Hi, we want a small folding camera quadcopter for next autumn, sold under our own brand and built for us under contract. It's a first drone for teenagers and their parents: it films, folds up and goes in the side pocket of a daypack. It should look like a grown-up camera drone, hold its place indoors with the sticks let go, and send 720p video to a phone. The camera must look anywhere from level to straight down, also while the thing stands on a table. Plan on 200,000 a year.

Folded, it has to fit 160 x 100 x 65 mm, with nothing loose to lose. I'd like 110 g ready to fly, and about 8 minutes of hover on 20 W. Stay with a single 3.7 V lithium cell, because our transport papers cover that. People charge it from USB, swap packs without tools, and mustn't be able to push one in upside down. 100 m of control range is plenty. It will get crashed: a blade hitting a chair leg, or a drop of half a metre onto one corner, shouldn't end it. Obstacle sensing to all four sides goes only in the dearer box, and I don't want a second body for it. Leave somewhere for clip-on blade guards too, which we'll sell later.

Factory cost needs to be under 16 dollars without the controller, so be stingy. The maker is a normal consumer-electronics factory: board assembly, its own toolroom, die casting, moulding, machining, stamping, painting and printing. Around it are suppliers for cells, springs, small motors, turned, headed and sintered parts, magnets and cut film.

The designer's answer:

Eight minutes on one small cell decides the rotors, so I start there. Hover power falls as the discs grow. A 60 mm propeller straight on a motor is the cheapest drive there is, but at equal efficiency it needs 105/60 = 1.75 times the power of a 105 mm rotor, and eight minutes become less than five. I take 105 mm. With the shafts about 166 mm apart across and 140 mm fore and aft, the open aircraft covers about 271 x 245 mm, so everything outside the body has to fold.

**Two floors of arms**

Folded, a front arm and a rear arm lie along the same flank. On one level, their laid-back blades would need to sit side by side, each pair about 24 mm wide, and the width would pass 120 mm against the 100 allowed. So the front arms fold rearward at an upper level and the rear arms forward beneath them, with hinges 26 mm apart in height. The price is a tall body and a fixed order: the rear arms fold first, or the front legs meet them.

Two levels of hinges suggest a body of four stacked ABS shells. Belly and frame hold the rear hinges between them; deck and canopy hold the front ones. Each arm has a 6.6 mm journal above and a 5 mm pivot below, moulded on. Separate steel pins would add parts and block the middle, where I want the wires: the journal's 4.6 mm bore passes the motor's plug. A rotor lifts about 46 g at full throttle, so the hinge sees 0.45 N x 71 mm = 32 mN m. Over the 9 mm between journal and pivot, that is 3.6 N on each.

A sprung finger in the body wall drops a V-shaped nub into a notch in the arm's root, open and folded. I estimate 50 mN m to turn an arm out of it, against 6 mN m from a starting rotor. Each notch lies 2.1 degrees past the nub, so the nub stays on its flank and keeps pressing the arm against its stop.

**Turning a big rotor with a small motor**

At 9,300 rpm I estimate 4 mN m for each rotor. Brushless motors would turn it directly, but four of them with their speed controllers don't belong in a 16 dollar product. I buy 8 x 16 mm brushed coreless motors, rated at 0.9 mN m with a peak of 1.6, and gear them 4.5:1. At 88% mesh efficiency the front rotors' 3 mN m in hover asks 3 / (4.5 x 0.88) = 0.76 mN m. Full throttle asks 1.0, which is above the rating, so it is for bursts. Nothing limits their length yet: the motor's supplier must say how long is allowed, and the controller must then cut back.

An upright motor beside the shaft could use plain spur gears. Can, output shaft and walls then need 22 mm of depth where the pod has 15, and the rear pods would reach 3 mm below the table, so everything would have to stand taller. I lay the motor along the arm, in a beam that it nearly fills, and drive a crown gear. The gear sits over the pinion with its teeth down, so lift and tooth force both push it up against the upper bush and the depth of mesh stays the same in flight.

The pinion is PA6 and the crown gear acetal; they run dry. The 1.5 mm stainless shaft runs in two sintered bronze bushes, far cheaper than ball bearings. At 800,000 a year the shafts are cut from wire, headed and knurled, not turned. The motor is held without screws of its own: saddles in arm and cover close on both ends of its can as the cover is screwed on.

The blades are PP and swing on posts 6 mm from the shaft. Spin pulls each one straight with about 12 N (0.5 g at 25 mm), and a chair leg can knock it back. Loose blades also fold along the arm. Posts and a socket at the tip of each arm wait for a guard.

**Camera, pack and the dearer box**

The camera pod hangs on trunnions between two cheeks, turned by a sub-micro servo inside it. Even 10 g held 13 mm from the axis asks 1.3 mN m, and the servo is good for 7 continuously. The lower front corner swings about 16 mm below the axis. Legs and feet put that axis 19 mm above the table, which leaves 3 mm. Ribbon and leads leave near the axis, through a slot that stays open over the whole tilt. The two upper lenses are ornaments, for the look that the brief asks for.

For holding place there are a second camera looking down and a barometer under foam. Obstacle sensing is a separate head with four infrared emitters and one receiver, which plugs in through the canopy on four pins. Both boxes get the same body.

The cell is 850 mAh. Hover takes about 5 A, so eight minutes use 0.67 Ah. The most that the aircraft draws is 12.5 A, so the battery plug has two 7 A blades for each pole. The pack slides in from the tail and two side latches are pinched to draw it. Two keels underneath run between rails; upside down, they stop the pack at the mouth. The USB charger sits in the pack.

**Making and assembling it**

At this volume nearly all the plastic pieces are injection moulded, mostly in ABS with walls of about 1 mm and 0.5 to 1 degree of draft. Hinges, detents, latches and motor seats are moulded in, which costs tooling once instead of parts every time. All 44 screws are 1.4 mm tapping screws, in three lengths.

Arms, camera, head and pack are built as units. The deck goes on the frame, then the bracket and the camera. The rear arms sit in the belly while the hull comes down on them. Flight board and front arms follow, then the plugs, the button and the canopy, which four screws from below pull down. Motor leads are plugged in, so an arm can be changed once the shells are open.

**Against the brief**

- Folded size: met without the head, at 141 x 88 x 55 mm over the blades and with nothing loose. Missed in the dearer box: with the head plugged in it is 73 mm high, and pulled off, the head is a loose piece. Before that box is released, the head must be built flatter, as only 3 mm are free beneath it: its highest point must come down by more than 73 - 65 = 8 mm, so that it can stay plugged in. Whether its emitters then still shine past the canopy, and its receiver still catches the echoes from all four sides, has to be tested.
- Mass: missed. I reach 126 g.
- Hover: 5 A x 3.7 V = 18.5 W and 8 minutes by calculation; to be tested.
- One 3.7 V cell, USB charging, tool-free swap, no upside-down pack: met. Upside down, pack and keels stand 13 + 1.3 = 14.3 mm high, and rails and deck leave 13.4 mm.
- Camera: 720p by the bought module, but that the Wi-Fi module sends 720p on to a phone isn't shown and must be written into its specification; level to straight down on a table, met with 3 mm to spare.
- Range, holding place and obstacle sensing: to be tested.
- Blade strike and corner drop: to be tested. Half a metre brings 0.126 x 9.81 x 0.5 = 0.6 J into one leg; gussets behind the front sockets and ribs at the pivots are there for it.
- Guards: the mounts are there, the guard isn't designed.
- 200,000 a year, from next autumn: the processes suit the number, but neither output nor date is shown. Mould cavities, cycle times, assembly hours and a dated plan for the tools have to be worked out with the maker.
- Cost: not costed, so the 16 dollars stay open; parts, assembly and packing must be priced before tools are ordered. Brushed motors, bronze bushes, moulded hinges and one body for both boxes serve it.

The weak spot is lift. The centre of mass lies about 6.6 mm ahead of the rotors' middle, so the front pair carries 55% and runs out first: 2 x 46 / 0.55 = 167 g, or 1.33 times the weight. I expect under 1.2 times as the cell falls to 3.7 V, so it will climb lazily late in a flight. Taking 126 - 110 = 16 g out of the shells is the first thing to do, before their tools are cut; drops on one corner must show whether walls of about 1 mm can spare that much. Neither this nor the flatter head is in the model yet: it still has the tall head and the heavier shells.

design.py (build123d, millimetres) builds the pieces and their assembly, and ends with product, the parts list, where each made piece names the folder of its shop programs. Its other words: bodies: what moves as one, the first standing still; joins: how the copies of a body hold; joints: a tree, each at 0 in the pose drawn; after: joints that move first; holds_by: the pair that keeps a setting, or hand, or load; lifted: off the floor for this move; stops: copies that meet at the end of a range; couples: gears, screws, belts and cables; followers: pushed along until they touch; cables: drawn only; order: each copy with the way it comes from, and how far; comes_out: pulls right out; limbs: a latch, tab or flap that bends as part of its piece; yearly: how many are made in a year; spec: the ratings, loads, sizes and flows of such a product; drives: what moves each axis; tools: tool points with their payload; balances: it walks, flies, swims or balances. Part 1 of 3:

FILE: design.py
"""Folding camera quadcopter: four folding arms with crown-gear rotor drives, a tilting camera and a plug-in infrared head."""
import math
from collections import namedtuple
from functools import cache

from build123d import *


# The nose points to -y, and +x is the aircraft's left.
WALL = 0.95
DRAFT = 1.0
SHUT_OFF = 3  # edges of openings where the mould's halves meet
WALL_DRAFT = 0.7  # tall polished walls
PILOT, SCREW_HOLE, HEAD_HOLE, BOSS_D, WELL_D = 1.1, 1.6, 3.3, 3.4, 5.4  # for 1.4 mm tapping screws
SCREW_D, SCREW_HEAD_D, SCREW_HEAD_H = 1.4, 2.7, 1.15
DRIVER_HOLE = 4.2
STANCE = 2  # legs and feet reach this far below the level from which the body is measured, so that the camera clears the table as it tilts

# Arms. Each has its origin on its hinge, level with its top, and x along it.
Arm = namedtuple("Arm", "hinge heading fold length offset drop crease skew ramp")
FRONT = Arm(hinge=(21, -22, 42.5), heading=-25, fold=110, length=71, offset=-5, drop=2, crease=17.5, skew=-41, ramp=(16, 23))
REAR = Arm(hinge=(22, 48, 16.5), heading=27.5, fold=117, length=70, offset=-3, drop=1, crease=22, skew=-8, ramp=(24, 29.5))
BEAM_HALF, ROOT_R, ARM_WALL, COVER = 5.3, 5.4, 0.95, 1
ROOT_FLANKS = (58, 143, 228)  # the ways in which the root's flanks face
ROOT_Z, BEAM_Z, POD_Z, POD_STEP_Z, POD_TOP = -8.5, -12, -14.3, -7.8, 0.9
POD_D, POD_SKIRT_D, POD_SKIRT_SHIFT, POD_ROOM_D, POD_EDGE = 18.4, 19, 0.7, 16.45, 2.6
VENT_FROM, VENT_PITCH, VENT_LONG, VENT_WIDE, VENT_APART = 12, 5.1, 3.9, 1.3, 4
EAR_BACK, EAR_OUT, ROOT_SCREW = 10.6, 5.9, (14, -1.5)
TIP_POST_ANGLE, GUARD_HALF, GUARD_Z = 40, 2.8, -11.6
JOURNAL_D, JOURNAL_BORE, JOURNAL_H, PIVOT_D, PIVOT_H, HINGE_PLAY = 6.6, 4.6, 2.8, 5, 1.6, 0.15  # the motor's plug passes the bore
CHEEK_GAP = 0.15  # end play of a hinge
NUB_R, NUB_FLANK, NUB_REACH, FINGER_LONG, FINGER_TIP, FINGER_THICK = 0.3, 50, 0.8, 12, 1.5, 1.4  # the detent holds about 50 mN m, and a starting rotor asks 6
NOTCH_LEAD = 2.1  # degrees by which each notch lies past the nub, which stays on its flank and presses the arm against the stop
LEG_TOP_D, LEG_FOOT_D, LEG_TOP_OUT, LEG_FOOT_OUT = 8.6, 5, 4, 4.6
REAR_FOOT_D, REAR_FOOT_DRAFT = 6.6, 12

# Rotor drive
MOTOR_D, MOTOR_L, MOTOR_SHAFT_D, MOTOR_SHAFT_OUT, MOTOR_BACK, MOTOR_Z = 8, 16, 1, 4.2, 9, -6.4
MOTOR_GRIP, SADDLE, SADDLE_Z = 0.08, 1, -8.5  # the cover's screws close the saddles of arm and cover this much on both ends of the can
MODULE, PINION_TEETH, CROWN_TEETH, PINION_SHIFT, PRESSURE_ANGLE, BACKLASH = 0.3, 10, 45, 0.35, 20, 0.14
PINION_TIP_R, PINION_ROOT_R, PINION_LONG, PINION_GAP, TIP_CLEARANCE = 1.9, 1.15, 3, 0.9, 0.2
CROWN_INNER_R, CROWN_OUTER_R, CROWN_WEB, CROWN_HUB_D, CROWN_SPOKES = 6.6, 7.5, 0.9, 3.6, 5
RATIO = CROWN_TEETH / PINION_TEETH
SHAFT_D, SHAFT_Z, SHAFT_LONG, SHAFT_POINT = 1.5, -12.5, 16, 0.2
SPIGOT_D, SPIGOT_Z, SPIGOT_CONE = 1.3, -0.85, 0.3  # the hub's seat is slim enough for its knurl to pass the upper bush
KNURL_PRESS, LIGHT_PRESS = 0.02, 0.01  # on the plain shafts; their knurls stand 0.1 over
CRUSH, CRUSH_RIB_D = 0.1, 0.5
BUSH_D, BUSH_H, BUSH_FLANGE_D, BUSH_FLANGE, BUSH_BOSS_D = 4, 2, 5, 0.5, 6.2
UPPER_BUSH_Z, LOWER_BUSH_Z = -3.2, -10  # the faces of their flanges, between which the crown gear runs

# Rotors
HUB_LONG, HUB_WIDE, HUB_COLLAR_Z, HUB_PLATE_Z, HUB_FLOOR_Z, HUB_CAP_Z, HUB_TOP = 18.8, 6.8, 1.15, 3.3, 4.5, 7.7, 9
HUB_SLEEVE_D, HUB_SLEEVE_Z = 3.5, -0.95  # reaches into the pod's roof and grips three diameters of the shaft
HUB_POST_Z, HUB_SEAT_Z, BLADE_PIVOT, BLADE_POST_D, BLADE_PLAY = 7, 8, 6, 2.6, 0.2
BLADE_LONG, BLADE_EYE_D, BLADE_PAD, BLADE_THICK, BLADE_CAMBER = 46.5, 5.8, 9, 1, 0.05
BLADE_EDGE = 0.72  # blunt enough for the melt to fill
# along the blade; leading edge y and z; trailing edge y and z
BLADE_ROWS = [(1.5, 2, 1.9, -2, 1.2), (3.6, 3.7, 2.1, -3.7, 0.6), (7, 5.4, 2.1, -5.8, -1), (11, 5.9, 2, -7.1, -2.1), (17, 6, 1.8, -6.9, -2.1), (32, 5, 1, -5, -1.4), (47, 3.9, 0.3, -3.1, -1)]
ROTOR_ANGLES = (58.5, -57.5, 125, 49)

# Body levels
BELLY_Z, BELLY_FLOOR = 6.9, REAR.hinge[2] + ROOT_Z - CHEEK_GAP
FRAME_Z = REAR.hinge[2] - REAR.drop + 0.2
DECK_Z, DECK_FLOOR, CANOPY_Z = 32.9, FRONT.hinge[2] + ROOT_Z - CHEEK_GAP, 42
BODY_FRONT, BODY_HALF, BODY_WAIST, TAIL_HALF, TAIL_LOW, TAIL_HIGH = -44, 14.8, (8, 26), 17.5, 61.5, 53.5
FRAME_WALL, FRAME_DRAFT, TRAY_WALL, TAIL_STEP_Z = 1.2, 0.5, 1.15, 25.5
SHOULDER = [(14, 22.5), (29.9, 39.5, 1.5), (29.4, 49.8, 1.5), (14, 66)]
SHOULDER_EDGE_Z, SHOULDER_TOP, SHOULDER_BEVEL, SHOULDER_WALL = 18.6, 21, 2.2, 1
BELLY_SCREWS, DECK_SCREWS = [(10.5, -38), (11.5, 55)], [(12.9, -38), (15, 37)]  # the rear deck screws stand between the battery and the deck's wall, clear of both
NOSE_SCREW, CAP_AT = (19, -41.3), (11, 45.5)
CAP_D, CAP_TOP, CAP_SEAT_Z, CAP_FILM_D, CAP_FILM_THICK = 8, 49, 37, 6.3, 0.25
FLANK_LED, FLANK_LED_HOLE = (28.5, 23.5), 1.9
RAIL_X, WIRE_WAY, BELLY_SEAT_Z = 6.5, 3.2, BELLY_Z + 2.6
LEAD_X, REAR_LEAD_Y, PLUG_WAY, FRONT_LEAD_WAY = 14.6, 41.3, (3, 4.2), 245  # leads climb beside the battery, through slots that pass their plugs
CHIN_RAMP, CHIN_Z = (-50, -60), 36.2

# Canopy: y; crown z; then x, z of the plateau's edge, the valley, the hump, the shoulder crease and the skirt's top
NOSE_ROWS = [(-75, 46.4, 8.8, 46.2, 12.4, 45.8, 18.4, 47.3, 22, 44.3, 22.3, 41), (-69, 48.6, 8.5, 48.3, 12.7, 46.7, 18.8, 48.4, 23, 44.3, 23.3, 41), (-63, 50.8, 8.1, 50.4, 13.1, 47.4, 19, 49.1, 23.9, 44.1, 24.2, 41)]
HOOD_ROWS = [NOSE_ROWS[-1], (-52, 52.1, 8.3, 51.7, 13.7, 48.3, 19.5, 49.9, 25.4, 43.6, 25.8, 41), (-38, 53, 8.7, 52.6, 14.3, 49.1, 20, 50.4, 26.8, 43.2, 27.2, 41),
             (-22, 53.3, 9.1, 52.9, 14.5, 49.9, 19.8, 50.3, 27, 43.3, 27.5, 41), (-14, 53.2, 9.3, 52.8, 14, 50.4, 18.3, 50.1, 24, 46, 25.4, 41.5),
             (-7, 53, 9.5, 52.5, 12.8, 51, 15.8, 50.5, 19.8, 48.6, 21.8, 42.5), (0, 52.6, 9.6, 52.1, 11.4, 51.5, 13.2, 50.8, 15.3, 49.9, 18.1, 43.5)]
BACK_ROWS = [HOOD_ROWS[-1], (20, 50.3, 9.6, 49.9, 11.2, 49.4, 12.8, 48.8, 14.7, 48, 18, 43.2), (40, 47.9, 9.6, 47.5, 11.1, 47.2, 12.6, 46.9, 14.3, 46.4, 18, 42.8), (56, 45.6, 9.6, 45.3, 11.1, 45.1, 12.6, 44.9, 14.3, 44.6, 17.8, 42.3)]
WAIST_Y, WAIST_SLANT = (-7, 1), 35  # where the hood narrows, its flanks slant in plan, and their inside lies deeper to keep the wall
NOSE_R, NOSE_CENTRE, FASCIA = 40, -33, 2
SKIRT = [(-80, 38.4), (-64, 38.4), (-56, 34.4), (-44, 31.6), (-37.1, 31), (-36.4, CANOPY_Z), (70, CANOPY_Z)]  # it ends short of the open front arms, which stop on the deck
BUTTON_Y, BUTTON_D, BUTTON_TOP = -37.2, 10, 53.1
BUTTON_COLLAR_Z, BUTTON_FLANGE_D, BUTTON_FLANGE_Z = 50.65, 12.2, 49.15
TAIL_LIP = (8, 49.6, 51.2, 46.85)  # half its width, from and to, top
BADGE_Y, BADGE_D, SLIT_Y, SLIT_PITCH, GILL_Y, GILL_PITCH = 30, 12.4, 40, 2.7, 24.5, 3.2
FASCIA_EDGE = [(10.5, 36.1, 2), (13, 35.3, 2), (20.8, 35.8, 4), (24.8, 39.8), (24.8, 52)]
FASCIA_PANEL = [(11, 37.3, 1), (13, 36.5, 1), (20.4, 37, 3), (23.5, 40.1), (23.5, 52)]
FASCIA_EYE = [(12, 38, 1.2), (19.6, 38.2, 1.5), (21.3, 39.9, 1.5), (21.3, 43.2, 1), (18.7, 45.8, 2), (12, 43.8, 1)]
CRESCENT = [(13.6, 39.5), (18.4, 39.3, 3), (20.4, 42.6, 0.4), (19.3, 43.2, 0.4), (17.7, 40.6, 2), (13.6, 40.5)]
GUIDE_FLANGE, GUIDE_THICK = (12.6, 21, 38.3, 44), 1.1
LIGHT_Y, LIGHT_Z, LIGHT_SCREW_X, LIGHT_LED_X, LIGHT_PAD_X, LIGHT_BOARD = -61, 41.3, 7.5, 16.5, 1.8, (39, 6.6, 0.8)

# Camera. Its pieces have their origin on the tilt axis.
TILT_AT = (0, -58.5, 17)
CAM_SECTION = [(9.5, -9.2, 1.2), (10.1, 0.6), (12.6, 9.1, 0.6), (9.5, 12.2, 0.6)]
CAM_FACE, CAM_FACE_THICK, CAM_BACK, CAM_SIDE, CAM_WALL, CAM_SCREW = -13.1, 2.4, 12.3, 10.2, 1.1, (6.7, -6.2)
CAM_UPPER_PANE = [(0.7, 3.8, 0.5), (9.2, 0.9, 0.5), (11.4, 8.7, 0.5), (9, 11.1, 0.5), (0.7, 11.1, 0.5)]
CAM_LOWER_PANE = [(8.4, -8.2, 1.2), (8.8, -0.3, 0.8), (0, 2.7, 0.8), (-8.8, -0.3, 0.8), (-8.4, -8.2, 1.2)]
LENS_Z, LENS_D, DUMMY_AT, DUMMY_D, DUMMY_SEAT, CAM_RIBS, CAM_RIB_PITCH = -3.2, 6.4, (5.9, 7.1), 5.8, 1.2, 8, 1.75
CABLE_HALF, CABLE_NOTCH, RIBBON_THICK = 4, 4.5, 0.3  # for a ribbon 6 wide, over the whole tilt
CHEEK_D, CHEEK_IN, CHEEK_OUT, CHEEK_DOME_D, CHEEK_DOME, TRUNNION_D, TRUNNION_PLAY = 17, 13.3, 20, 12.5, 2.3, 6, 0.2
CHEEK_SCREW, CHEEK_SEAT_Y, LUG, LUG_Y = (16.6, 4.3), -5.1, 3.6, 3.5
BRACKET_Y, BRACKET_TAB, BRACKET_TAB_HALF, BRACKET_TAB_END, BRACKET_RIB = (-46.4, -44.6), 1.2, 3.3, -38.7, 3.6
BRACKET_SCREW, BRACKET_POST_D, BRACKET_POST_Z = (CHEEK_SCREW[0], BRACKET_Y[0]), 3.6, 26.5
SERVO_LONG, SERVO_WIDE, SERVO_HIGH, SERVO_END = 13.5, 6.2, 14.6, 3.1
SPLINE_D, SPLINE_ROOT_D, SPLINE_TEETH, SPLINE_PRESS = 3, 2.6, 15, 0.02  # the 15-tooth spline of sub-micro servos
MODULE_SIDE, MODULE_DEEP = 8, 3.6

# Obstacle head
HEAD_Z, HEAD_WIDE, HEAD_HIGH, HEAD_FRONT, HEAD_CREASE, HEAD_BACK, HEAD_TAPER, HEAD_WALL, HEAD_WINDOW = 62.3, 25.4, 11.2, -26.8, -2.6, 8, 1.3, 1.1, 1.3
NECK_HALF, NECK_Y, NECK_Z, DOME_Y, DOME_TOP, EYE_Y = 7.6, (-12, -3), 50, -5.4, 71.2, -4.7
HEAD_SCREW, HEAD_BOARD_Z, HEAD_BOARD, HEAD_PLUG_Y, PIN_PITCH = (6, -17), 59.2, (19.2, -21.5, 2.5, 0.8), -8.9, 2.54
NECK_RIB_Y, NECK_RIB_Z, EYE_D, EYE_RING_D = -9.8, 53.1, 3.2, 4.6
SHROUD = [(3.3, -2.1, 0.6), (3.3, -7, 0.6), (4.8, -7.8, 0.6), (4.8, -10, 0.6)]  # round the receiver and the plug's pins
EMITTER_LONG, EMITTER_LEG = 5.2, 1.8
EMITTERS = [(0, HEAD_FRONT + 0.6, -90), (HEAD_WIDE / 2 - 0.5, EYE_Y, 0), (0, HEAD_BACK - 0.3, 90), (0.5 - HEAD_WIDE / 2, EYE_Y, 180)]  # tip and heading

# Boards and battery
BOARD_Z, BOARD_THICK, BOARD_HALF, BOARD_Y, BOARD_SCREWS = 37.4, 0.8, 13, (-43, 33), [(10.5, -31.5), (10.5, 30.2)]
BOARD_RESTS = [(7.5, -8.9), (9, 11), (3.5, -32)]
BOARD_TOP, BARO_AT, AERIAL_PAD = BOARD_Z + BOARD_THICK, (-8.6, 0.6), (11.4, 12.5)
# Sockets: x, y and the angle by which they are turned. Motors have Molex Pico-EZmate, with the plus lead on pin 1; the others JST SH.
MOTOR_SOCKETS = {"front left": (9.7, -22, 0), "front right": (-9.7, -22, 0), "rear left": (9.7, 24, 180), "rear right": (-9.7, 24, 180)}
SERVO_SOCKET, VIDEO_SOCKET, LIGHT_SOCKET, FLANK_SOCKETS = (-9.2, -39.5, 0), (0, -29.2, 0), (9.2, -39.5, 0), [(3, 30, 180), (-3, 30, 180)]
EZMATE_PITCH, EZMATE_H, EZMATE_BACK, SH_PITCH, SH_H, SH_MATED, SH_Y, PLUG_PRESS = 1.2, 1.55, -2.5, 1, 4.25, 6.3, 0.45, 0.02
CELL_HOLE, BLADE_HOLE, PIN_HOLE, LEAD_HOLE, FINE_HOLE, WIRE_HOLE = 1.6, 1.15, 1, 0.9, 0.65, 0.6
HEAD_WAYS = 4
FOAM_SIDE, FOAM_THICK, FOAM_R = 5, 4, 1
SWITCH_H, SWITCH_TRAVEL, PLUNGER_D, PLUNGER_GRIP, SOCKET_H = 9.5, 0.25, 3.5, 3, 8.5
PACK_HALF, PACK_Y, PACK_Z, PACK_SEAM, PACK_WALL = 13, (1, 68), (19.6, 32.6), 26.1, 1.05
KEEL_X, KEEL_DEEP = (4.85, 5.85), 1.3
CELL, CELL_Y, CELL_PADS, THERMISTOR_PAD = (23, 45.5, 9), 21.2, [(-8.6, 10.3), (-3.8, 10.3)], (-5.2, 15.2)
PACK_BOARD, PACK_PINS, USB_Y, CHARGE_LAMP = (11.7, 2.3, 17.9, 0.8), [(-9.8, 15.8), (9.8, 15.8)], 7.2, (2.3, 10)
PACK_BOARD_Z, USB_SILL, USB_HIGH = PACK_SEAM - PACK_BOARD[3], 0.3, 3
# Battery connector: four blades at 2.5 mm pitch, two a pole
PACK_WAYS, BLADE_PITCH, PLUG_X, PLUG_Y, PLUG_HALF, PLUG_HIGH = 4, 2.5, -5.5, 6, 5.5, 3.2
CONTACT_THICK, CONTACT_Y, CONTACT_Z, RECEPTACLE_Y, RECEPTACLE_HIGH = 0.6, (1.9, 6.9), 27.3, (1.2, 8.1), 6.2
LATCH_X, LATCH_ROOT, LATCH_CATCH, LATCH_BARB, LATCH_BITE, LATCH_FREE = (14.15, 15.45), 48.5, 60, 0.8, 0.7, 4.8
LATCH_PAD_X, LATCH_END, LATCH_TOP = 16, 67, 30.5
VIDEO_BOARD, VIDEO_Z, VIDEO_SCREWS, FLOW_Y = (10.5, 8, 42, 1), 11.4, [(8, 15.5), (-8, 39.5)], -3


# ---------------------------------------------------------------- shapes that the pieces are built from

def tan(degrees):
    return math.tan(math.radians(degrees))


def polar(r, degrees):
    return r * math.cos(math.radians(degrees)), r * math.sin(math.radians(degrees))


def point(u, v, h, along):
    """u, v across the axis 'along' (z: x, y; y: x, z; x: y, z), and h on it."""
    return Vector({"z": (u, v, h), "y": (u, h, v), "x": (h, u, v)}[along])


def rect(u0, u1, v0, v1, r=0):
    return [(u0, v0, r), (u1, v0, r), (u1, v1, r), (u0, v1, r)]


def whole(half):
    """A symmetric outline from the corners on its + side."""
    return [*half, *((-c[0], *c[1:]) for c in reversed(half))]


def pairs(places):
    return [(side * x, y) for x, y in places for side in (1, -1)]


def both(*solids):
    return [copy for s in solids for copy in (s, s.mirror(Plane.YZ))]


def bends(corners, inset):
    """For each corner (u, v, radius) of an outline that is moved in by inset: where its arc starts and ends, its centre and its angle."""
    spots = [Vector(c[0], c[1]) for c in corners]
    hand = math.copysign(1, sum(a.cross(b).Z for a, b in zip(spots, spots[1:] + spots[:1])))
    out = []
    for k, spot in enumerate(spots):
        into, away = (spot - spots[k - 1]).normalized(), (spots[(k + 1) % len(spots)] - spot).normalized()
        turn = math.atan2(into.cross(away).Z, into.dot(away))
        left = Vector(-into.Y, into.X)
        spot += (left + Vector(-away.Y, away.X)) * (hand * inset / (1 + into.dot(away)))
        r = corners[k][2] if len(corners[k]) > 2 else 0
        r = r and max(r - inset * hand * math.copysign(1, turn), 0.1)
        reach = r * abs(math.tan(turn / 2))
        out.append((spot - into * reach, spot + away * reach, spot - into * reach + left * math.copysign(r, turn), math.degrees(turn) if r else 0))
    return out


def stack(corners, *levels, along="z"):
    """A solid of one outline; each level is a height and how far the outline is moved in there."""
    rings = [[([point(p.X, p.Y, h, along) for p in bend[:3]], bend[3]) for bend in bends(corners, inset)] for h, inset in levels]
    normal = point(1, 0, 0, along).cross(point(0, 1, 0, along))
    arc = lambda p, angle: Edge.make_three_point_arc(p[0], p[2] + (p[0] - p[2]).rotate(Axis((0, 0, 0), normal), angle / 2), p[1])
    faces = []
    for ring in (rings[0], rings[-1]):
        edges = [arc(p, angle) for p, angle in ring if angle]
        edges += [Edge.make_line(ring[k - 1][0][1], p[0]) for k, (p, _) in enumerate(ring) if (ring[k - 1][0][1] - p[0]).length > 1e-5]
        faces.append(Face(Wire(edges)))
    for low, high in zip(rings, rings[1:]):
        for k, ((p, angle), (q, _)) in enumerate(zip(low, high)):
            if (low[k - 1][0][1] - p[0]).length > 1e-5:
                faces.append(Face(Wire.make_polygon([low[k - 1][0][1], p[0], q[0], high[k - 1][0][1]])))
            if angle and (q[2] - p[2]).cross(normal).length < 1e-6:
                faces.append(Face.revolve(Edge.make_line(p[0], q[0]), abs(angle), Axis(p[2], normal * math.copysign(1, angle))))
            elif angle:
                faces.append(Face.make_surface_from_curves(arc(p, angle), arc(q, angle)))
    return Solid(Shell(faces)).fix()


def slab(corners, h0, h1, inset=0, draft=DRAFT, along="z"):
    """An outline drawn out from h0 to h1, narrowing by its draft."""
    return stack(corners, (h0, inset), (h1, inset + abs(h1 - h0) * tan(draft)), along=along)


def block(x0, x1, y0, y1, z0, z1):
    return Solid.make_box(x1 - x0, y1 - y0, z1 - z0, Plane((x0, y0, z0)))


def peg(u, v, d, h0, h1, draft=DRAFT, along="z"):
    """A round boss or hole, d across at h0 and narrowing toward h1 by its draft."""
    plane = Plane(point(u, v, h0, along), z_dir=point(0, 0, h1 - h0, along))
    if not draft:
        return Solid.make_cylinder(d / 2, abs(h1 - h0), plane)
    return Solid.make_cone(d / 2, d / 2 - abs(h1 - h0) * tan(draft), abs(h1 - h0), plane)


def bore(u, v, d, h0, h1, along="z"):
    return peg(u, v, d, h0, h1, 0, along)


def lead_in(u, v, d, mouth, way, along="z"):
    """The chamfer at the mouth of a bore that runs toward 'way'."""
    return peg(u, v, d + 0.6, mouth, mouth + way * 0.4, 45, along)


def under(profile, along, lift=0, reach=60):
    """All that lies below a side profile."""
    line = [(p[0], p[1] + lift, *p[2:]) for p in profile]
    return slab([*line, (line[-1][0], -80), (line[0][0], -80)], -reach, reach, draft=0, along=along)


def even(rows, count):
    """Rows at even steps, on curves that pass through the given ones and never overshoot them."""
    steps = [b[0] - a[0] for a, b in zip(rows, rows[1:])]
    rates = [[(v - u) / h for u, v in zip(a, b)] for a, b, h in zip(rows, rows[1:], steps)]
    slopes = [rates[0], *([2 * p * q / (p + q) if p * q > 0 else 0 for p, q in zip(a, b)] for a, b in zip(rates, rates[1:])), rates[-1]]
    out = []
    for i in range(count):
        s, k = i * sum(steps) / (count - 1), 0
        while k < len(steps) - 1 and s > steps[k]:
            s, k = s - steps[k], k + 1
        t, h = s / steps[k], steps[k]
        out.append([(1 + 2 * t) * (1 - t) ** 2 * a + t * (1 - t) ** 2 * h * p + t * t * (3 - 2 * t) * b + t * t * (t - 1) * h * q for a, b, p, q in zip(rows[k], rows[k + 1], slopes[k], slopes[k + 1])])
    return out


def curve(*points):
    return Edge.make_spline([Vector(p) for p in points], parameters=list(range(len(points))))


def beside(arm, folded, x, y):
    """Where a point of the left arm lies in plan, open (0) or folded (1)."""
    hand = 1 if arm is FRONT else -1
    spot = Vector(x, hand * y).rotate(Axis.Z, arm.heading + hand * arm.fold * folded)
    return arm.hinge[0] + spot.X, arm.hinge[1] + spot.Y


# ---------------------------------------------------------------- arms

def beam_plan(arm):
    """The beam with its cranked root, which is round about the hinge."""
    inner, outer = arm.offset + BEAM_HALF, arm.offset - BEAM_HALF
    meets = lambda facing, y: ((ROOT_R - y * polar(1, facing)[1]) / polar(1, facing)[0], y)
    root = [(*polar(ROOT_R / polar(1, (b - a) / 2)[0], (a + b) / 2), ROOT_R) for a, b in zip(ROOT_FLANKS, ROOT_FLANKS[1:])]
    return [(arm.length - 4, outer), (arm.length - 4, inner), (*meets(ROOT_FLANKS[0], inner), 6), *root, (*meets(ROOT_FLANKS[-1], outer), 12)]


def arm_underside(arm):
    return [(-30, ROOT_Z), (arm.ramp[0], ROOT_Z), (arm.ramp[1], BEAM_Z), (arm.length - 8.3, BEAM_Z), (arm.length - 4.6, POD_Z), (arm.length + 40, POD_Z)]


def beam_form(arm, inset):
    top = under([(-60, -arm.drop), (0, -arm.drop, 3), (7, 0, 20), (90, 0)], "y", -inset).rotate(Axis.Z, arm.skew).moved(Pos(arm.crease, arm.offset))
    return (slab(beam_plan(arm), POD_Z - 1 - inset, 2, inset - 0.05, WALL_DRAFT) & top).solid()


def pod_form(arm, d, top, edge):
    pod = peg(arm.length, arm.offset, d, POD_Z - 2, top, WALL_DRAFT)
    return pod.fillet(edge, [pod.edges().sort_by(Axis.Z)[-1]])


def ears(arm):
    return [(arm.length - EAR_BACK, arm.offset + side * EAR_OUT) for side in (1, -1)]


def root_screw(arm):
    return ROOT_SCREW[0], arm.offset + ROOT_SCREW[1]


def motor_ends(arm):
    return arm.length - MOTOR_BACK, arm.length - MOTOR_BACK - MOTOR_L


def saddles(arm):
    """From and to, along the arm: one at each end of the can."""
    front, back = motor_ends(arm)
    return [(front - SADDLE - 0.05, front - 0.05), (back - 0.15, back + SADDLE - 0.15)]


def pod_tip(arm):
    return arm.length + POD_SKIRT_SHIFT + POD_SKIRT_D / 2


def motor_room(arm, end_play):
    """The can's seat, with a flared way in from below."""
    r, y = (MOTOR_D - MOTOR_GRIP) / 2, arm.offset
    side = [(r, MOTOR_Z + r, r), (r, MOTOR_Z - 0.6), (r + 0.4, SADDLE_Z + 0.3), (r + 0.4, BEAM_Z)]
    front, back = motor_ends(arm)
    return slab([(y + v, *rest) for v, *rest in whole(side)], back - end_play, front + end_play, draft=0, along="x")


def bush_seat(x, y, mouth, floor):
    """A bore with a lead-in and six ribs that the bush crushes; its flange stops on the mouth"""
    ribs = [bore(x + u, y + v, CRUSH_RIB_D, mouth, floor) for u, v in (polar((BUSH_D - CRUSH + CRUSH_RIB_D) / 2, 30 + 60 * k) for k in range(6))]
    return [bore(x, y, BUSH_D + 0.02, mouth, floor) - ribs, peg(x, y, BUSH_D + 0.4, mouth, mouth + math.copysign(0.3, floor - mouth), 45)]


def wedge(facing, z0, z1, gap=0, draft=0):
    """The detent's nub, or with a gap its notch, seen from the hinge."""
    apex = ROOT_R - NUB_REACH - NUB_R * (1 / polar(1, NUB_FLANK)[0] - 1)
    long = NUB_REACH + 0.7
    half = long / tan(NUB_FLANK)
    return slab([(apex, 0, NUB_R), (apex + long, -half), (apex + long, half)], z0, z1, -gap, draft).rotate(Axis.Z, facing)


def notches(arm):
    """The ways in which the detent's notches face, open and folded."""
    return 180 + abs(arm.heading) + NOTCH_LEAD, 180 + abs(arm.heading) - arm.fold - NOTCH_LEAD


def beads(arm, play=0):
    """They back the notches"""
    return [peg(*polar(ROOT_R - 1.2, a), 2 + play, -arm.drop - 0.6, ROOT_Z, 0.5 * (not play)) for a in notches(arm)]


@cache
def arm_shell(arm):
    x, y = arm.length, arm.offset
    parting = BEAM_Z + COVER
    with BuildPart() as shell:
        add(beam_form(arm, 0))
        sides = [f for f in shell.faces() if abs(f.normal_at().Z) < 0.1]
        fillet([e for f in sides for e in f.edges() if e.bounding_box().min.Z > -3 and e.bounding_box().min.X < x - 5], 1.1)
        add(pod_form(arm, POD_D + 0.1, POD_TOP, POD_EDGE))
        add(peg(x + POD_SKIRT_SHIFT, y, POD_SKIRT_D, POD_Z, POD_STEP_Z, WALL_DRAFT))
        # screw bosses beside the motor, and the two posts and the socket that take a rotor guard
        for u, v in ears(arm):
            slim = peg(u, v - math.copysign(0.3, v - y), 2.7, POD_STEP_Z - 1, -1.4)
            add([peg(u, v, BOSS_D + 0.1, BEAM_Z, POD_STEP_Z + 0.4), slim.fillet(0.7, [slim.edges().sort_by(Axis.Z)[-1]])])
        for side in (1, -1):
            u, v = polar(POD_D / 2 - 0.6, side * TIP_POST_ANGLE)
            post = peg(x + u, y + v, 2.6, POD_STEP_Z - 1, -3.8)
            add(post.fillet(0.5, [post.edges().sort_by(Axis.Z)[-1]]))
        tip = pod_tip(arm)
        add(slab(rect(y - GUARD_HALF, y + GUARD_HALF, GUARD_Z, POD_STEP_Z - 0.1), tip - 1.6, tip + 0.5, along="x"))
        add(slab(rect(y - GUARD_HALF + 0.9, y + GUARD_HALF - 0.9, GUARD_Z + 0.9, POD_STEP_Z - 1), tip + 1, tip - 0.7, along="x"), mode=Mode.SUBTRACT)
        add(peg(0, 0, JOURNAL_D, -arm.drop - 0.5, JOURNAL_H - arm.drop, 0.5))
        chamfer(shell.edges().filter_by(GeomType.CIRCLE).sort_by_distance((0, 0, 9))[0], 0.3)
        add([beam_form(arm, ARM_WALL), pod_form(arm, POD_ROOM_D + 0.1, POD_TOP - WALL, POD_EDGE - WALL)], mode=Mode.SUBTRACT)
        # bush boss, motor saddles and end stops, root boss with its rib, and beads behind the notches
        add(peg(x, y, BUSH_BOSS_D, 0.2, UPPER_BUSH_Z + BUSH_FLANGE))
        rib = lambda u0, u1, depth: slab(rect(u0, u1, y - BEAM_HALF + 0.7, y + BEAM_HALF - 0.7), -0.7, depth, draft=0.5)
        front, back = motor_ends(arm)
        add([rib(*span, SADDLE_Z + 0.3) - motor_room(arm, 1) for span in saddles(arm)])
        add([rib(*span, MOTOR_Z + 2.4) - motor_room(arm, 0.05) for span in ((front - 0.5, front + 1), (back - 1.05, back + 0.5))])
        u, v = root_screw(arm)
        add(peg(u, v, BOSS_D, -arm.drop - 0.5, ROOT_Z + 2.4))
        spine = slab(rect(u, arm.ramp[0] + 4, v - 0.55, v + 0.55), 0, ROOT_Z + COVER + 0.1, draft=0.5) & beam_form(arm, ARM_WALL / 2)
        add(spine - peg(u, v, WELL_D + 0.2, ROOT_Z, ROOT_Z + 2.5))
        add(beads(arm))
        add(under(arm_underside(arm), "y", COVER), mode=Mode.SUBTRACT)
        add(bush_seat(x, y, UPPER_BUSH_Z + BUSH_FLANGE, POD_TOP + 1), mode=Mode.SUBTRACT)
        add([bore(0, 0, JOURNAL_BORE, -4, JOURNAL_H), bore(x - 6.2, y, 1.1, -1.5, 2), bore(*root_screw(arm), PILOT, ROOT_Z, 1 if arm is FRONT else -1.9)], mode=Mode.SUBTRACT)
        add([bore(u, v, PILOT, parting, parting + 4.6) for u, v in ears(arm)], mode=Mode.SUBTRACT)
        add([wedge(a, 1, ROOT_Z, 0.11, 0.5) for a in notches(arm)], mode=Mode.SUBTRACT)
        with BuildSketch(Plane.XY.offset(-1.5)):
            with Locations((x - VENT_FROM - VENT_PITCH, y)), GridLocations(VENT_PITCH, VENT_APART, 3, 2):
                RectangleRounded(VENT_LONG, VENT_WIDE, 0.4)
        extrude(amount=1.6, mode=Mode.SUBTRACT)
    return shell.part


def root_ribs(arm):
    """Two ribs brace the pivot against the screw, and butt on the arm's root wall in a landing"""
    screw = Vector(root_screw(arm))
    top = under([(-9, ROOT_Z + 3.6), (3, ROOT_Z + 3.6), (screw.length - 3.5, ROOT_Z + 2.3), (30, ROOT_Z + 2.3)], "y")
    within = peg(0, 0, 2 * (ROOT_R - ARM_WALL) - 0.25, ROOT_Z + 0.5, 0, WALL_DRAFT) + block(0, 30, -3, 3, ROOT_Z, 0)
    ribs = [slab(rect(-ROOT_R, screw.length, side * 1.4, side * 2.45), ROOT_Z + 0.5, 0, draft=0.5) & top & within for side in (1, -1)]
    return [rib.rotate(Axis.Z, math.degrees(math.atan2(screw.Y, screw.X))) - beads(arm, 0.2) for rib in ribs]


@cache
def arm_cover(arm):
    x, y = arm.length, arm.offset
    floor, ground, seat = BEAM_Z + COVER, -arm.hinge[2] - STANCE, LOWER_BUSH_Z - BUSH_FLANGE
    with BuildPart() as cover:
        add([slab(beam_plan(arm), POD_Z, 0, draft=0), bore(x, y, POD_D, POD_Z, 0), bore(x + POD_SKIRT_SHIFT, y, POD_SKIRT_D, POD_Z, 0)])
        add([bore(u, v, BOSS_D + 0.1, POD_Z, 0) for u, v in ears(arm)])
        add(under(arm_underside(arm), "y", COVER), mode=Mode.INTERSECT)
        add(under(arm_underside(arm), "y"), mode=Mode.SUBTRACT)
        add([wedge(a, POD_Z, 0, 0.11) for a in notches(arm)], mode=Mode.SUBTRACT)
        # hinge pivot, screw well, bush boss, saddles that clamp the motor, and lugs that centre the cover in beam and pod
        add(stack(rect(-PIVOT_D / 2, PIVOT_D / 2, -PIVOT_D / 2, PIVOT_D / 2, PIVOT_D / 2), (ROOT_Z + 0.5, 0), (ROOT_Z - PIVOT_H + 0.3, 0), (ROOT_Z - PIVOT_H, 0.3)))
        add([peg(*root_screw(arm), WELL_D - 0.2, ROOT_Z + 0.5, ROOT_Z + 2.4), peg(x, y, BUSH_BOSS_D, POD_Z + 0.5, seat), *root_ribs(arm)])
        inside = BEAM_HALF - ARM_WALL - 0.1
        can = bore(y, MOTOR_Z, MOTOR_D - MOTOR_GRIP, 0, x, "x")
        add([slab(rect(*span, y - inside, y + inside), floor - 0.3, SADDLE_Z, draft=0.5) - can for span in saddles(arm)])
        add([slab(rect(34, 38, y + side * (inside - 0.5) - 0.5, y + side * (inside - 0.5) + 0.5), floor - 0.3, floor + 1.2) for side in (1, -1)])
        pilot = peg(x, y, POD_ROOM_D - 0.06, POD_Z + 0.5, POD_Z + 2.2) - peg(x, y, POD_ROOM_D - 2.1, POD_Z + 0.5, POD_Z + 2.2, -DRAFT)
        add([lug for u in (x - 3.2, x + 3.6) for lug in (pilot & slab(rect(u - 1, u + 1, y - POD_D, y + POD_D), POD_Z + 0.5, POD_Z + 2.2)).solids()])
        if arm is FRONT:
            # ribs above and below carry a knock on the leg past the pinion to the screws
            start = saddles(arm)[0][0] + 0.3
            path = [(start, inside), (x - 6.3, inside), (x - 0.9, 2.5), (x - 1.3, 1.5), (x - 6.5, inside - 1.05), (start, inside - 1.05)]
            keel = [(x - 18, BEAM_Z), (x - 11.5, POD_Z + 0.2), (x - 4.6, POD_Z + 0.2), (x - 8.3, BEAM_Z + 0.4), (x - 18, BEAM_Z + 0.4)]
            for side in (1, -1):
                rib = slab([(u, y + side * v) for u, v in path], POD_Z + 0.5, floor + 2.05, draft=0.5)
                add(rib - peg(x, y, BUSH_FLANGE_D + 0.6, seat, 0, -DRAFT) - under(arm_underside(arm), "y", COVER / 2) - bore(x, y, BUSH_D + 0.6, POD_Z, 0))
                add(slab(keel, y + side * 1.6, y + side * 2.7, draft=0, along="y"))
            ring = lambda out, d, z: Wire.make_circle(d / 2, Plane((x + out, y, z)))
            leg = Solid.make_loft([ring(LEG_TOP_OUT, LEG_TOP_D, POD_Z + 0.3), ring(LEG_FOOT_OUT, LEG_FOOT_D, ground)], ruled=True)
            add(leg.fillet(0.6, [leg.edges().sort_by(Axis.Z)[0]]))
            hollow = Solid.make_loft([ring(LEG_TOP_OUT, LEG_TOP_D - 2, POD_Z + COVER + 0.1), ring(LEG_FOOT_OUT, LEG_FOOT_D - 2.1, ground + 1.4)], ruled=True)
            add(hollow - peg(x, y, BUSH_BOSS_D + 0.8, ground, POD_Z + 2, 0.6), mode=Mode.SUBTRACT)
            add(bore(x, y, SHAFT_D + 0.7, seat, POD_Z + COVER), mode=Mode.SUBTRACT)
        else:
            add(peg(x, y, REAR_FOOT_D, POD_Z + 0.3, ground, REAR_FOOT_DRAFT))
            add(peg(x, y, SHAFT_D + 1.5, seat, ground + COVER), mode=Mode.SUBTRACT)
        add(bush_seat(x, y, seat, LOWER_BUSH_Z - BUSH_H - 0.1), mode=Mode.SUBTRACT)
        add([bore(0, 0, PIVOT_D - 2.4, ROOT_Z + 2, ROOT_Z - PIVOT_H + 1), bore(*root_screw(arm), HEAD_HOLE, ROOT_Z, ROOT_Z + 1.25)], mode=Mode.SUBTRACT)
        add([bore(u, v, SCREW_HOLE, POD_Z, 0) for u, v in (*ears(arm), root_screw(arm))], mode=Mode.SUBTRACT)
        with BuildSketch(Plane.XY.offset(floor)):  # air for the motor
            with Locations((x - VENT_FROM - VENT_PITCH, y)), GridLocations(VENT_PITCH, 0, 2, 1):
                RectangleRounded(VENT_LONG, VENT_WIDE, 0.4)
        extrude(amount=-COVER, mode=Mode.SUBTRACT)
    return cover.part


def other_hand(part):
    with BuildPart() as twin:
        add(part)
        mirror(about=Plane.XZ, mode=Mode.REPLACE)
    return twin.part


def make_front_arm_left():
    return arm_shell(FRONT)


def make_front_arm_right():
    return other_hand(arm_shell(FRONT))


def make_rear_arm_left():
    return other_hand(arm_shell(REAR))


def make_rear_arm_right():
    return arm_shell(REAR)


def make_front_cover_left():
    return arm_cover(FRONT)


def make_front_cover_right():
    return other_hand(arm_cover(FRONT))


def make_rear_cover_left():
    return other_hand(arm_cover(REAR))


def make_rear_cover_right():
    return arm_cover(REAR)


# ---------------------------------------------------------------- rotor drive

PINION_BASE_R = MODULE * PINION_TEETH / 2 * polar(1, PRESSURE_ANGLE)[0]
# The crown gear lies over the pinion, teeth down: the rotor's lift and the mesh both press it on the upper bush, where the contact ratio is 1.1 to 1.4.
CROWN_ROOT_Z = MOTOR_Z + PINION_TIP_R + TIP_CLEARANCE
CROWN_HUB_Z = (LOWER_BUSH_Z + 0.1, UPPER_BUSH_Z - 0.03)


def pinion_half_angle(r):
    """Half the angle, in radians, that a pinion tooth fills at radius r."""
    involute = lambda a: math.tan(a) - a
    at_pitch = (math.pi / 2 + 2 * PINION_SHIFT * tan(PRESSURE_ANGLE)) / PINION_TEETH
    return at_pitch + involute(math.radians(PRESSURE_ANGLE)) - involute(math.acos(min(PINION_BASE_R / r, 1)))


def make_pinion():
    radii = (PINION_BASE_R, (PINION_BASE_R + PINION_TIP_R) / 2, PINION_TIP_R)
    pitch = 360 / PINION_TEETH
    with BuildPart() as pinion:
        with BuildSketch():
            with BuildLine():
                for k in range(PINION_TEETH):
                    flank = lambda side: [polar(r, k * pitch + side * math.degrees(pinion_half_angle(r))) for r in radii]
                    foot = lambda tooth, side: polar(PINION_ROOT_R, tooth * pitch + side * math.degrees(pinion_half_angle(PINION_ROOT_R)))
                    Line(foot(k, -1), flank(-1)[0])
                    ThreePointArc(*flank(-1))
                    Line(flank(-1)[2], flank(1)[2])
                    ThreePointArc(*flank(1))
                    Polyline(flank(1)[0], foot(k, 1), foot(k + 1, -1))
            make_face()
            Circle((MOTOR_SHAFT_D - LIGHT_PRESS) / 2, mode=Mode.SUBTRACT)
        extrude(amount=PINION_LONG)
    return pinion.part


def crown_tooth_section(r):
    """The rack tooth that meshes with the pinion at radius r of the crown gear."""
    rolling = r / RATIO
    slope = math.tan(math.acos(PINION_BASE_R / rolling))
    half = math.pi * r / CROWN_TEETH - rolling * pinion_half_angle(rolling) - BACKLASH / 2
    levels = (PINION_ROOT_R + TIP_CLEARANCE, PINION_TIP_R + TIP_CLEARANCE + 0.02)
    side = [(half + (depth - rolling) * slope, MOTOR_Z + depth) for depth in levels]
    return Wire.make_polygon([(r, y, z) for y, z in whole(side)])


def make_crown_gear():
    tooth = Solid.make_loft([crown_tooth_section(r) for r in (CROWN_INNER_R, (CROWN_INNER_R + CROWN_OUTER_R) / 2, CROWN_OUTER_R)])
    with BuildPart() as gear:
        with BuildSketch(Plane.XY.offset(CROWN_ROOT_Z)):
            Circle(CROWN_OUTER_R + 0.1)
            with PolarLocations(4.1, CROWN_SPOKES):
                Circle(1.6, mode=Mode.SUBTRACT)
        extrude(amount=CROWN_WEB)
        add([peg(0, 0, CROWN_HUB_D, CROWN_ROOT_Z + CROWN_WEB / 2, z, 0.6) for z in CROWN_HUB_Z])
        with PolarLocations(0, CROWN_TEETH):
            add(tooth)
        add([bore(0, 0, SHAFT_D - KNURL_PRESS, *CROWN_HUB_Z), peg(0, 0, SHAFT_D + 0.4, CROWN_HUB_Z[1], CROWN_HUB_Z[1] - 0.3, 45)], mode=Mode.SUBTRACT)
    return gear.part


def shaft_profile():
    r, slim, step = SHAFT_D / 2, SPIGOT_D / 2, SPIGOT_Z - SHAFT_Z
    return [(0, 0), (r - SHAFT_POINT, 0), (r, SHAFT_POINT), (r, step - SPIGOT_CONE), (slim, step), (slim, SHAFT_LONG - SHAFT_POINT), (slim - SHAFT_POINT, SHAFT_LONG), (0, SHAFT_LONG)]


def make_rotor_shaft():
    with BuildPart() as shaft:
        with BuildSketch(Plane.XZ):
            Polygon(*shaft_profile(), align=None)
        revolve(axis=Axis.Z)
    return shaft.part


def make_bush():
    """Its flange's face lies at z = 0."""
    with BuildPart() as bush:
        add([bore(0, 0, BUSH_D, 0, BUSH_H), bore(0, 0, BUSH_FLANGE_D, 0, BUSH_FLANGE)])
        Hole(SHAFT_D / 2 + 0.015)
    return bush.part


def make_motor_can():
    with BuildPart() as can:
        Cylinder(MOTOR_D / 2, MOTOR_L, align=(Align.CENTER, Align.CENTER, Align.MAX))
        fillet(can.edges().group_by(Axis.Z)[-1], 0.4)
        add(bore(0, 0, 2.5, 0, 0.5))
        add([bore(0, 0, MOTOR_D - 1, -MOTOR_L, 0.4 - MOTOR_L), bore(0, 0, MOTOR_SHAFT_D + 0.06, 0.5, 2 - MOTOR_L)], mode=Mode.SUBTRACT)
    return can.part


def make_motor_shaft():
    """The knurl under the pinion is drawn plain"""
    with BuildPart() as shaft:
        add(bore(0, 0, MOTOR_SHAFT_D, 2.05 - MOTOR_L, MOTOR_SHAFT_OUT))
        chamfer(shaft.edges().group_by(Axis.Z)[-1], 0.1)
    return shaft.part


# ---------------------------------------------------------------- rotors

def make_hub():
    with BuildPart() as hub:
        with BuildSketch(Plane.XY.offset(HUB_PLATE_Z)):
            SlotOverall(HUB_LONG, HUB_WIDE)
        extrude(amount=HUB_FLOOR_Z - HUB_PLATE_Z)
        add([peg(0, 0, 4.2, HUB_PLATE_Z, HUB_COLLAR_Z), peg(0, 0, HUB_SLEEVE_D, HUB_COLLAR_Z, HUB_SLEEVE_Z, 0.5), peg(0, 0, BOSS_D, HUB_FLOOR_Z, HUB_POST_Z)])
        add([peg(side * BLADE_PIVOT, 0, BLADE_POST_D, HUB_FLOOR_Z, HUB_TOP - 0.1, 0.5) for side in (1, -1)])
        chamfer(hub.edges().group_by(Axis.Z)[-1], 0.3)
        add([bore(0, 0, SPIGOT_D - LIGHT_PRESS, HUB_SLEEVE_Z, SHAFT_Z + SHAFT_LONG), peg(0, 0, SPIGOT_D + 0.4, HUB_SLEEVE_Z, HUB_SLEEVE_Z + 0.3, 45), bore(0, 0, PILOT, HUB_COLLAR_Z, HUB_POST_Z)], mode=Mode.SUBTRACT)
    return hub.part


def make_hub_cap():
    with BuildPart() as cap:
        with BuildSketch(Plane.XY.offset(HUB_CAP_Z)):
            SlotOverall(HUB_LONG, HUB_WIDE)
        extrude(amount=HUB_TOP - HUB_CAP_Z)
        fillet(cap.edges().group_by(Axis.Z)[-1], 0.35)
        add(peg(0, 0, WELL_D - 0.3, HUB_CAP_Z, HUB_POST_Z))
        with Locations((0, 0, HUB_TOP)):
            CounterBoreHole(SCREW_HOLE / 2, HEAD_HOLE / 2, HUB_TOP - HUB_SEAT_Z)
            with GridLocations(2 * BLADE_PIVOT, 0, 2, 1):
                CounterBoreHole(BLADE_POST_D / 2 + 0.03, BLADE_POST_D / 2 + 0.35, 0.35)
    return cap.part


def blade_line(row, f):
    """The camber line of a row, from the leading edge (0) to the trailing edge (1)."""
    x, lead_y, lead_z, trail_y, trail_z = row
    return Vector(x, lead_y + (trail_y - lead_y) * f, lead_z + (trail_z - lead_z) * f + 4 * BLADE_CAMBER * (lead_y - trail_y) * f * (1 - f))


def blade_section(row):
    spots = (0, 0.25, 0.5, 0.75, 1)
    half = lambda f: Vector(0, 0, BLADE_EDGE + (BLADE_THICK - BLADE_EDGE) * 4 * f * (1 - f)) * 0.53
    top, bottom = ([blade_line(row, f) + half(f) * side for f in spots] for side in (1, -1))
    return Wire([curve(*top), Edge.make_line(top[-1], bottom[-1]), curve(*reversed(bottom)), Edge.make_line(bottom[0], top[0])])


@cache
def make_blade_b():
    """Turns anticlockwise, seen from above."""
    high = HUB_CAP_Z - HUB_FLOOR_Z - BLADE_PLAY
    r, (_, lead, _, trail, _) = BLADE_EYE_D / 2, BLADE_ROWS[-1]
    with BuildPart() as blade:
        add(Solid.make_loft([blade_section(row) for row in even(BLADE_ROWS, 22)]))
        add(slab([(-5, -20), (BLADE_LONG, trail + 0.6, 1.8), (BLADE_LONG, lead - 0.6, 1.8), (-5, 20)], -5, 5, draft=0), mode=Mode.INTERSECT)
        add(slab(rect(-r, BLADE_PAD, -r, r, r), 0, high, draft=0))
        add(slab(rect(r + 0.9, BLADE_PAD - 0.9, 0.9 - r, r - 0.9, 1.7), high + 0.1, high - 0.5), mode=Mode.SUBTRACT)
        Hole((BLADE_POST_D + BLADE_PLAY) / 2)
    return blade.part


def make_blade_a():
    return other_hand(make_blade_b())


# ---------------------------------------------------------------- body

def canopy_section(row, inset):
    y, crown, px, pz, vx, vz, hx, hz, ex, ez, sx, sz = row
    flank = [(px - 0.4 * inset, pz - 1.05 * inset), (vx - 0.25 * inset, vz - 1.12 * inset), (hx - 0.15 * inset, hz - 1.05 * inset)]
    bulge = 0.13 * max(hz - ez - 1, 0)
    deep = inset / math.cos(math.radians(WAIST_SLANT)) if WAIST_Y[0] < y < WAIST_Y[1] else inset
    flank += [((hx + ex) / 2 + bulge - 0.6 * deep, (hz + ez) / 2 + bulge - 0.85 * deep), (ex - 0.85 * deep, ez - 0.65 * deep)]
    foot = 28 - inset
    skirt = [flank[-1], (sx - deep, sz - 0.4 * inset), (sx - deep + (sz - foot) * tan(1.2), foot)]
    at = lambda side, p: Vector(side * p[0], y, p[1])
    edges = [curve(at(-1, flank[0]), (0, y, crown - inset), at(1, flank[0])), curve(*(at(1, p) for p in flank))]
    rim = [*(at(1, p) for p in skirt), *(at(-1, p) for p in reversed(skirt))]
    return Wire([*edges, *(Edge.make_line(a, b) for a, b in zip(rim, rim[1:])), curve(*(at(-1, p) for p in reversed(flank)))])


@cache
def canopy_form(inset):
    """The canopy's skin, or what lies deeper in by inset: nose, hood and back, with a bevelled tail."""
    nose, hood, back = (Solid.make_loft([canopy_section(row, inset) for row in even(rows, count)]) for rows, count in ((NOSE_ROWS, 3), (HOOD_ROWS, 13), (BACK_ROWS, 5)))
    tail = stack(whole([(45, -90), (45, 12), (20.5, 38), (18.6, TAIL_HIGH + 0.4, 8)]), (20, 1.1 * inset - 0.4), (CANOPY_Z + 0.9 - 0.4 * inset, 1.1 * inset), (CANOPY_Z + 7 - 0.4 * inset, 1.1 * inset + 4.4), (56, 1.1 * inset + 5))
    return nose.fuse(hood, back & tail).solid()


def nose_round(depth):
    """All that lies behind the nose's face by depth or more."""
    return peg(0, NOSE_CENTRE, 2 * (NOSE_R - depth) + 0.5, 20, 60, 0.6).rotate(Axis((0, NOSE_CENTRE, 0), (0, 0, 1)), 90)


def neck_plan():
    return rect(-NECK_HALF, NECK_HALF, *NECK_Y, 1.5)

def make_canopy():
    x, y, z = FRONT.hinge
    socket_z = z - FRONT.drop + CHEEK_GAP
    neck = neck_plan()
    with BuildPart() as canopy:
        add(canopy_form(0))
        # turrets of the rear caps, the lip behind them, badge and gills
        add(both(peg(*CAP_AT, CAP_D + 0.2, CANOPY_Z + 1.5, CAP_TOP)))
        half, y0, y1, lip = TAIL_LIP
        add(slab(rect(-half, half, y0, y1, 0.6), lip - 1, lip, -0.3, 25))
        add(peg(0, 0, BADGE_D + 2.6, -0.8, 0.7, 42).moved(Location((0, BADGE_Y, 49.1), (-7, 0, 0))))
        facet = under([(13, 49.9), (19, 42.2)], "y")
        add(both(*((slab([(15, v + 1.6), (17.2, v - 0.6), (17.2, v + 0.9), (15, v + 3.1)], 43, 48) & facet).solid() for v in (GILL_Y + k * GILL_PITCH for k in range(3)))))
        add(canopy_form(WALL), mode=Mode.SUBTRACT)
        add([*both(peg(*CAP_AT, CAP_D - 2.1, CANOPY_Z, CAP_TOP - 1.4)), under(SKIRT, "x"), block(-40, 40, -90, -50, 21, 59) - nose_round(0)], mode=Mode.SUBTRACT)
        # hinge sockets, screw bosses, the button's collar and the head's pocket
        hanging = [peg(x, y, JOURNAL_D + 2.7, 56, socket_z, 0.6), peg(*NOSE_SCREW, BOSS_D + 0.5, 56, DECK_FLOOR, 0.6)]
        # a landing pushes the journal along the arm, where a gusset and a rib back the socket; the wires leave across it
        about_hinge = lambda solid, angle: solid.rotate(Axis.Z, angle).moved(Pos(x, y))
        web = lambda long: slab(rect(JOURNAL_D / 2 + 0.5, long, -0.6, 0.6), 56, CANOPY_Z + 0.4, draft=0.5)
        hanging += [about_hinge(web(11) - under([(5, CANOPY_Z), (12, 53)], "y"), FRONT.heading + 180), about_hinge(web(9), FRONT.heading)]
        hanging = [*both(*hanging), peg(0, BUTTON_Y, BUTTON_D + 2.7, 56, BUTTON_COLLAR_Z), slab(neck, 56, NECK_Z - WALL, -1.35)]
        add([(solid & canopy_form(WALL / 2)).solid() for solid in hanging])
        add(both(peg(*CAP_AT, BOSS_D + 0.2, CAP_TOP - 1, CAP_SEAT_Z, 0.6)))
        wire_way = about_hinge(slab(rect(0, 6, -WIRE_WAY / 2, WIRE_WAY / 2), socket_z, 56, draft=0.5), FRONT_LEAD_WAY)
        socket = peg(x, y, JOURNAL_D + HINGE_PLAY, socket_z, 56, 0.5) + wire_way + lead_in(x, y, JOURNAL_D + HINGE_PLAY, socket_z, 1)
        add(both((socket & canopy_form(WALL + 0.08)).solid()), mode=Mode.SUBTRACT)
        add(both(peg(*NOSE_SCREW, SCREW_HOLE + 0.1, DECK_FLOOR, DECK_FLOOR + 4.2, 0.6), peg(*NOSE_SCREW, PILOT + 0.1, DECK_FLOOR + 4.2, DECK_FLOOR + 10.6, 0.6)), mode=Mode.SUBTRACT)
        add(lead_in(0, BUTTON_Y, BUTTON_D + 0.35, BUTTON_COLLAR_Z, 1), mode=Mode.SUBTRACT)
        add(both(peg(*CAP_AT, PILOT + 0.05, CAP_SEAT_Z, CAP_SEAT_Z + 5, 0.6), bore(*CAP_AT, CAP_FILM_D + 0.3, CAP_TOP - 0.3, 56)), mode=Mode.SUBTRACT)
        add([bore(0, BUTTON_Y, BUTTON_D + 0.35, 48, 56), slab(neck, NECK_Z, 56, -0.12, -DRAFT), block(-5.4, 5.4, HEAD_PLUG_Y - 1.3, HEAD_PLUG_Y + 1.3, 47, 51)], mode=Mode.SUBTRACT)
        with BuildSketch(Plane.XY.offset(45)):
            with Locations((0, SLIT_Y)), GridLocations(SLIT_PITCH, 0, 5, 1):
                RectangleRounded(1, 3.6, 0.3)
        extrude(amount=5, mode=Mode.SUBTRACT)
    return canopy.part


def fascia_layer(corners, front, back, inset=0):
    """An outline, seen from ahead, between two depths behind the nose's face."""
    return (slab(corners, -80, -55, inset, 0, "y") & nose_round(front)) - nose_round(back)


def make_fascia():
    with BuildPart() as fascia:
        add(fascia_layer(whole(FASCIA_EDGE), 0, FASCIA))
        add(block(-30, 30, -80, -50, SKIRT[0][1] - 0.05, 60) - canopy_form(WALL + 0.07), mode=Mode.SUBTRACT)
        add(fascia_layer(whole(FASCIA_PANEL), -1, 0.3), mode=Mode.SUBTRACT)
        add([*both(fascia_layer(FASCIA_EYE, -1, 1)), fascia_layer(rect(-10.2, 10.2, 39.1, 43.9, 0.8), -1, 0.9)], mode=Mode.SUBTRACT)
        add(both(slab(CRESCENT, -80, -55, draft=0, along="y")), mode=Mode.SUBTRACT)
        add(both(peg(LIGHT_SCREW_X, LIGHT_Z, BOSS_D + 0.3, NOSE_CENTRE - NOSE_R + 2.3, LIGHT_Y - LIGHT_BOARD[2], along="y")))
        add(both(bore(LIGHT_SCREW_X, LIGHT_Z, PILOT, LIGHT_Y, LIGHT_Y - 6, "y")), mode=Mode.SUBTRACT)
    return fascia.part


@cache
def make_light_guide_left():
    with BuildPart() as guide:
        add(fascia_layer(rect(*GUIDE_FLANGE, 1), FASCIA, FASCIA + GUIDE_THICK))  # flange
        add(fascia_layer(CRESCENT, 0.7, FASCIA + 0.5, 0.03))
    return guide.part


def make_light_guide_right():
    with BuildPart() as guide:
        add(make_light_guide_left())
        mirror(about=Plane.YZ, mode=Mode.REPLACE)
    return guide.part


def make_button():
    """Its hollow stem is pressed on the switch's plunger"""
    r, flange, roof = BUTTON_D / 2, BUTTON_FLANGE_Z + WALL, BUTTON_TOP - 1.3
    grip, shoulder = PLUNGER_D / 2 - 0.02, BOARD_TOP + SWITCH_H
    foot = shoulder - PLUNGER_GRIP
    stem = [(0, roof), (grip - 0.5, roof), (grip - 0.45, shoulder), (grip, shoulder), (grip, foot + 0.3), (grip + 0.3, foot), (grip + 0.95, foot), (grip + 1.05, roof)]
    with BuildPart() as button:
        with BuildSketch(Plane.XZ):
            Polygon(*stem, (r - 1.1, roof), (r - 1, BUTTON_FLANGE_Z), (BUTTON_FLANGE_D / 2, BUTTON_FLANGE_Z), (BUTTON_FLANGE_D / 2, flange), (r + 0.05, flange),
                    (r, BUTTON_TOP - 0.25), (r - 0.25, BUTTON_TOP), (3.6, BUTTON_TOP), (3.3, BUTTON_TOP - 0.25), (3, BUTTON_TOP), (0, BUTTON_TOP), align=None)
        revolve(axis=Axis.Z)
    return button.part


def make_rear_cap():
    with BuildPart() as cap:
        Cylinder(CAP_FILM_D / 2, CAP_FILM_THICK, align=(Align.CENTER, Align.CENTER, Align.MIN))
    return cap.part


def detent(x, y, floor, top):
    """A finger in the wall whose face is at x: what thickens it, the cuts that free it, and the nub that it carries opposite the hinge at y."""
    root, tip = y - FINGER_LONG, y + FINGER_TIP
    inner = x - FINGER_THICK
    cuts = [block(inner - 1.1, inner, root, tip, floor - 3, floor + 0.5), block(x, x + 1.4, root, tip, floor - 3, floor + 0.5),
            slab(rect(inner - 1.1, x + 1.4, tip, tip + 1.1), floor - 3, top + 1, draft=-0.5), block(inner - 1, x + 1, root, tip + 0.5, top - 0.4, top + 1)]
    finger = slab(rect(inner, x, root - 1.2, tip + 0.5), floor, top, draft=WALL_DRAFT)
    return finger, cuts, wedge(180, floor - WALL, top - 0.4, draft=0.5).moved(Pos(x + 0.1 + ROOT_R, y))


def boss_cup(x, y, seat):
    """Centres the boss that stands on it."""
    return peg(x, y, BOSS_D + 0.3, seat + 0.8, seat, 8)


def screw_well(x, y, bottom, seat):
    """A boss that sinks a screw's head and centres the boss above it: what is added, and what is cut."""
    return peg(x, y, WELL_D + 0.2, bottom + 0.5, seat + 0.8), [bore(x, y, HEAD_HOLE, bottom - 1, seat - COVER), bore(x, y, SCREW_HOLE, bottom, seat), boss_cup(x, y, seat)]


def chin_side():
    return [(-90, CHIN_Z), (CHIN_RAMP[1], CHIN_Z), (CHIN_RAMP[0], DECK_Z), (90, DECK_Z)]
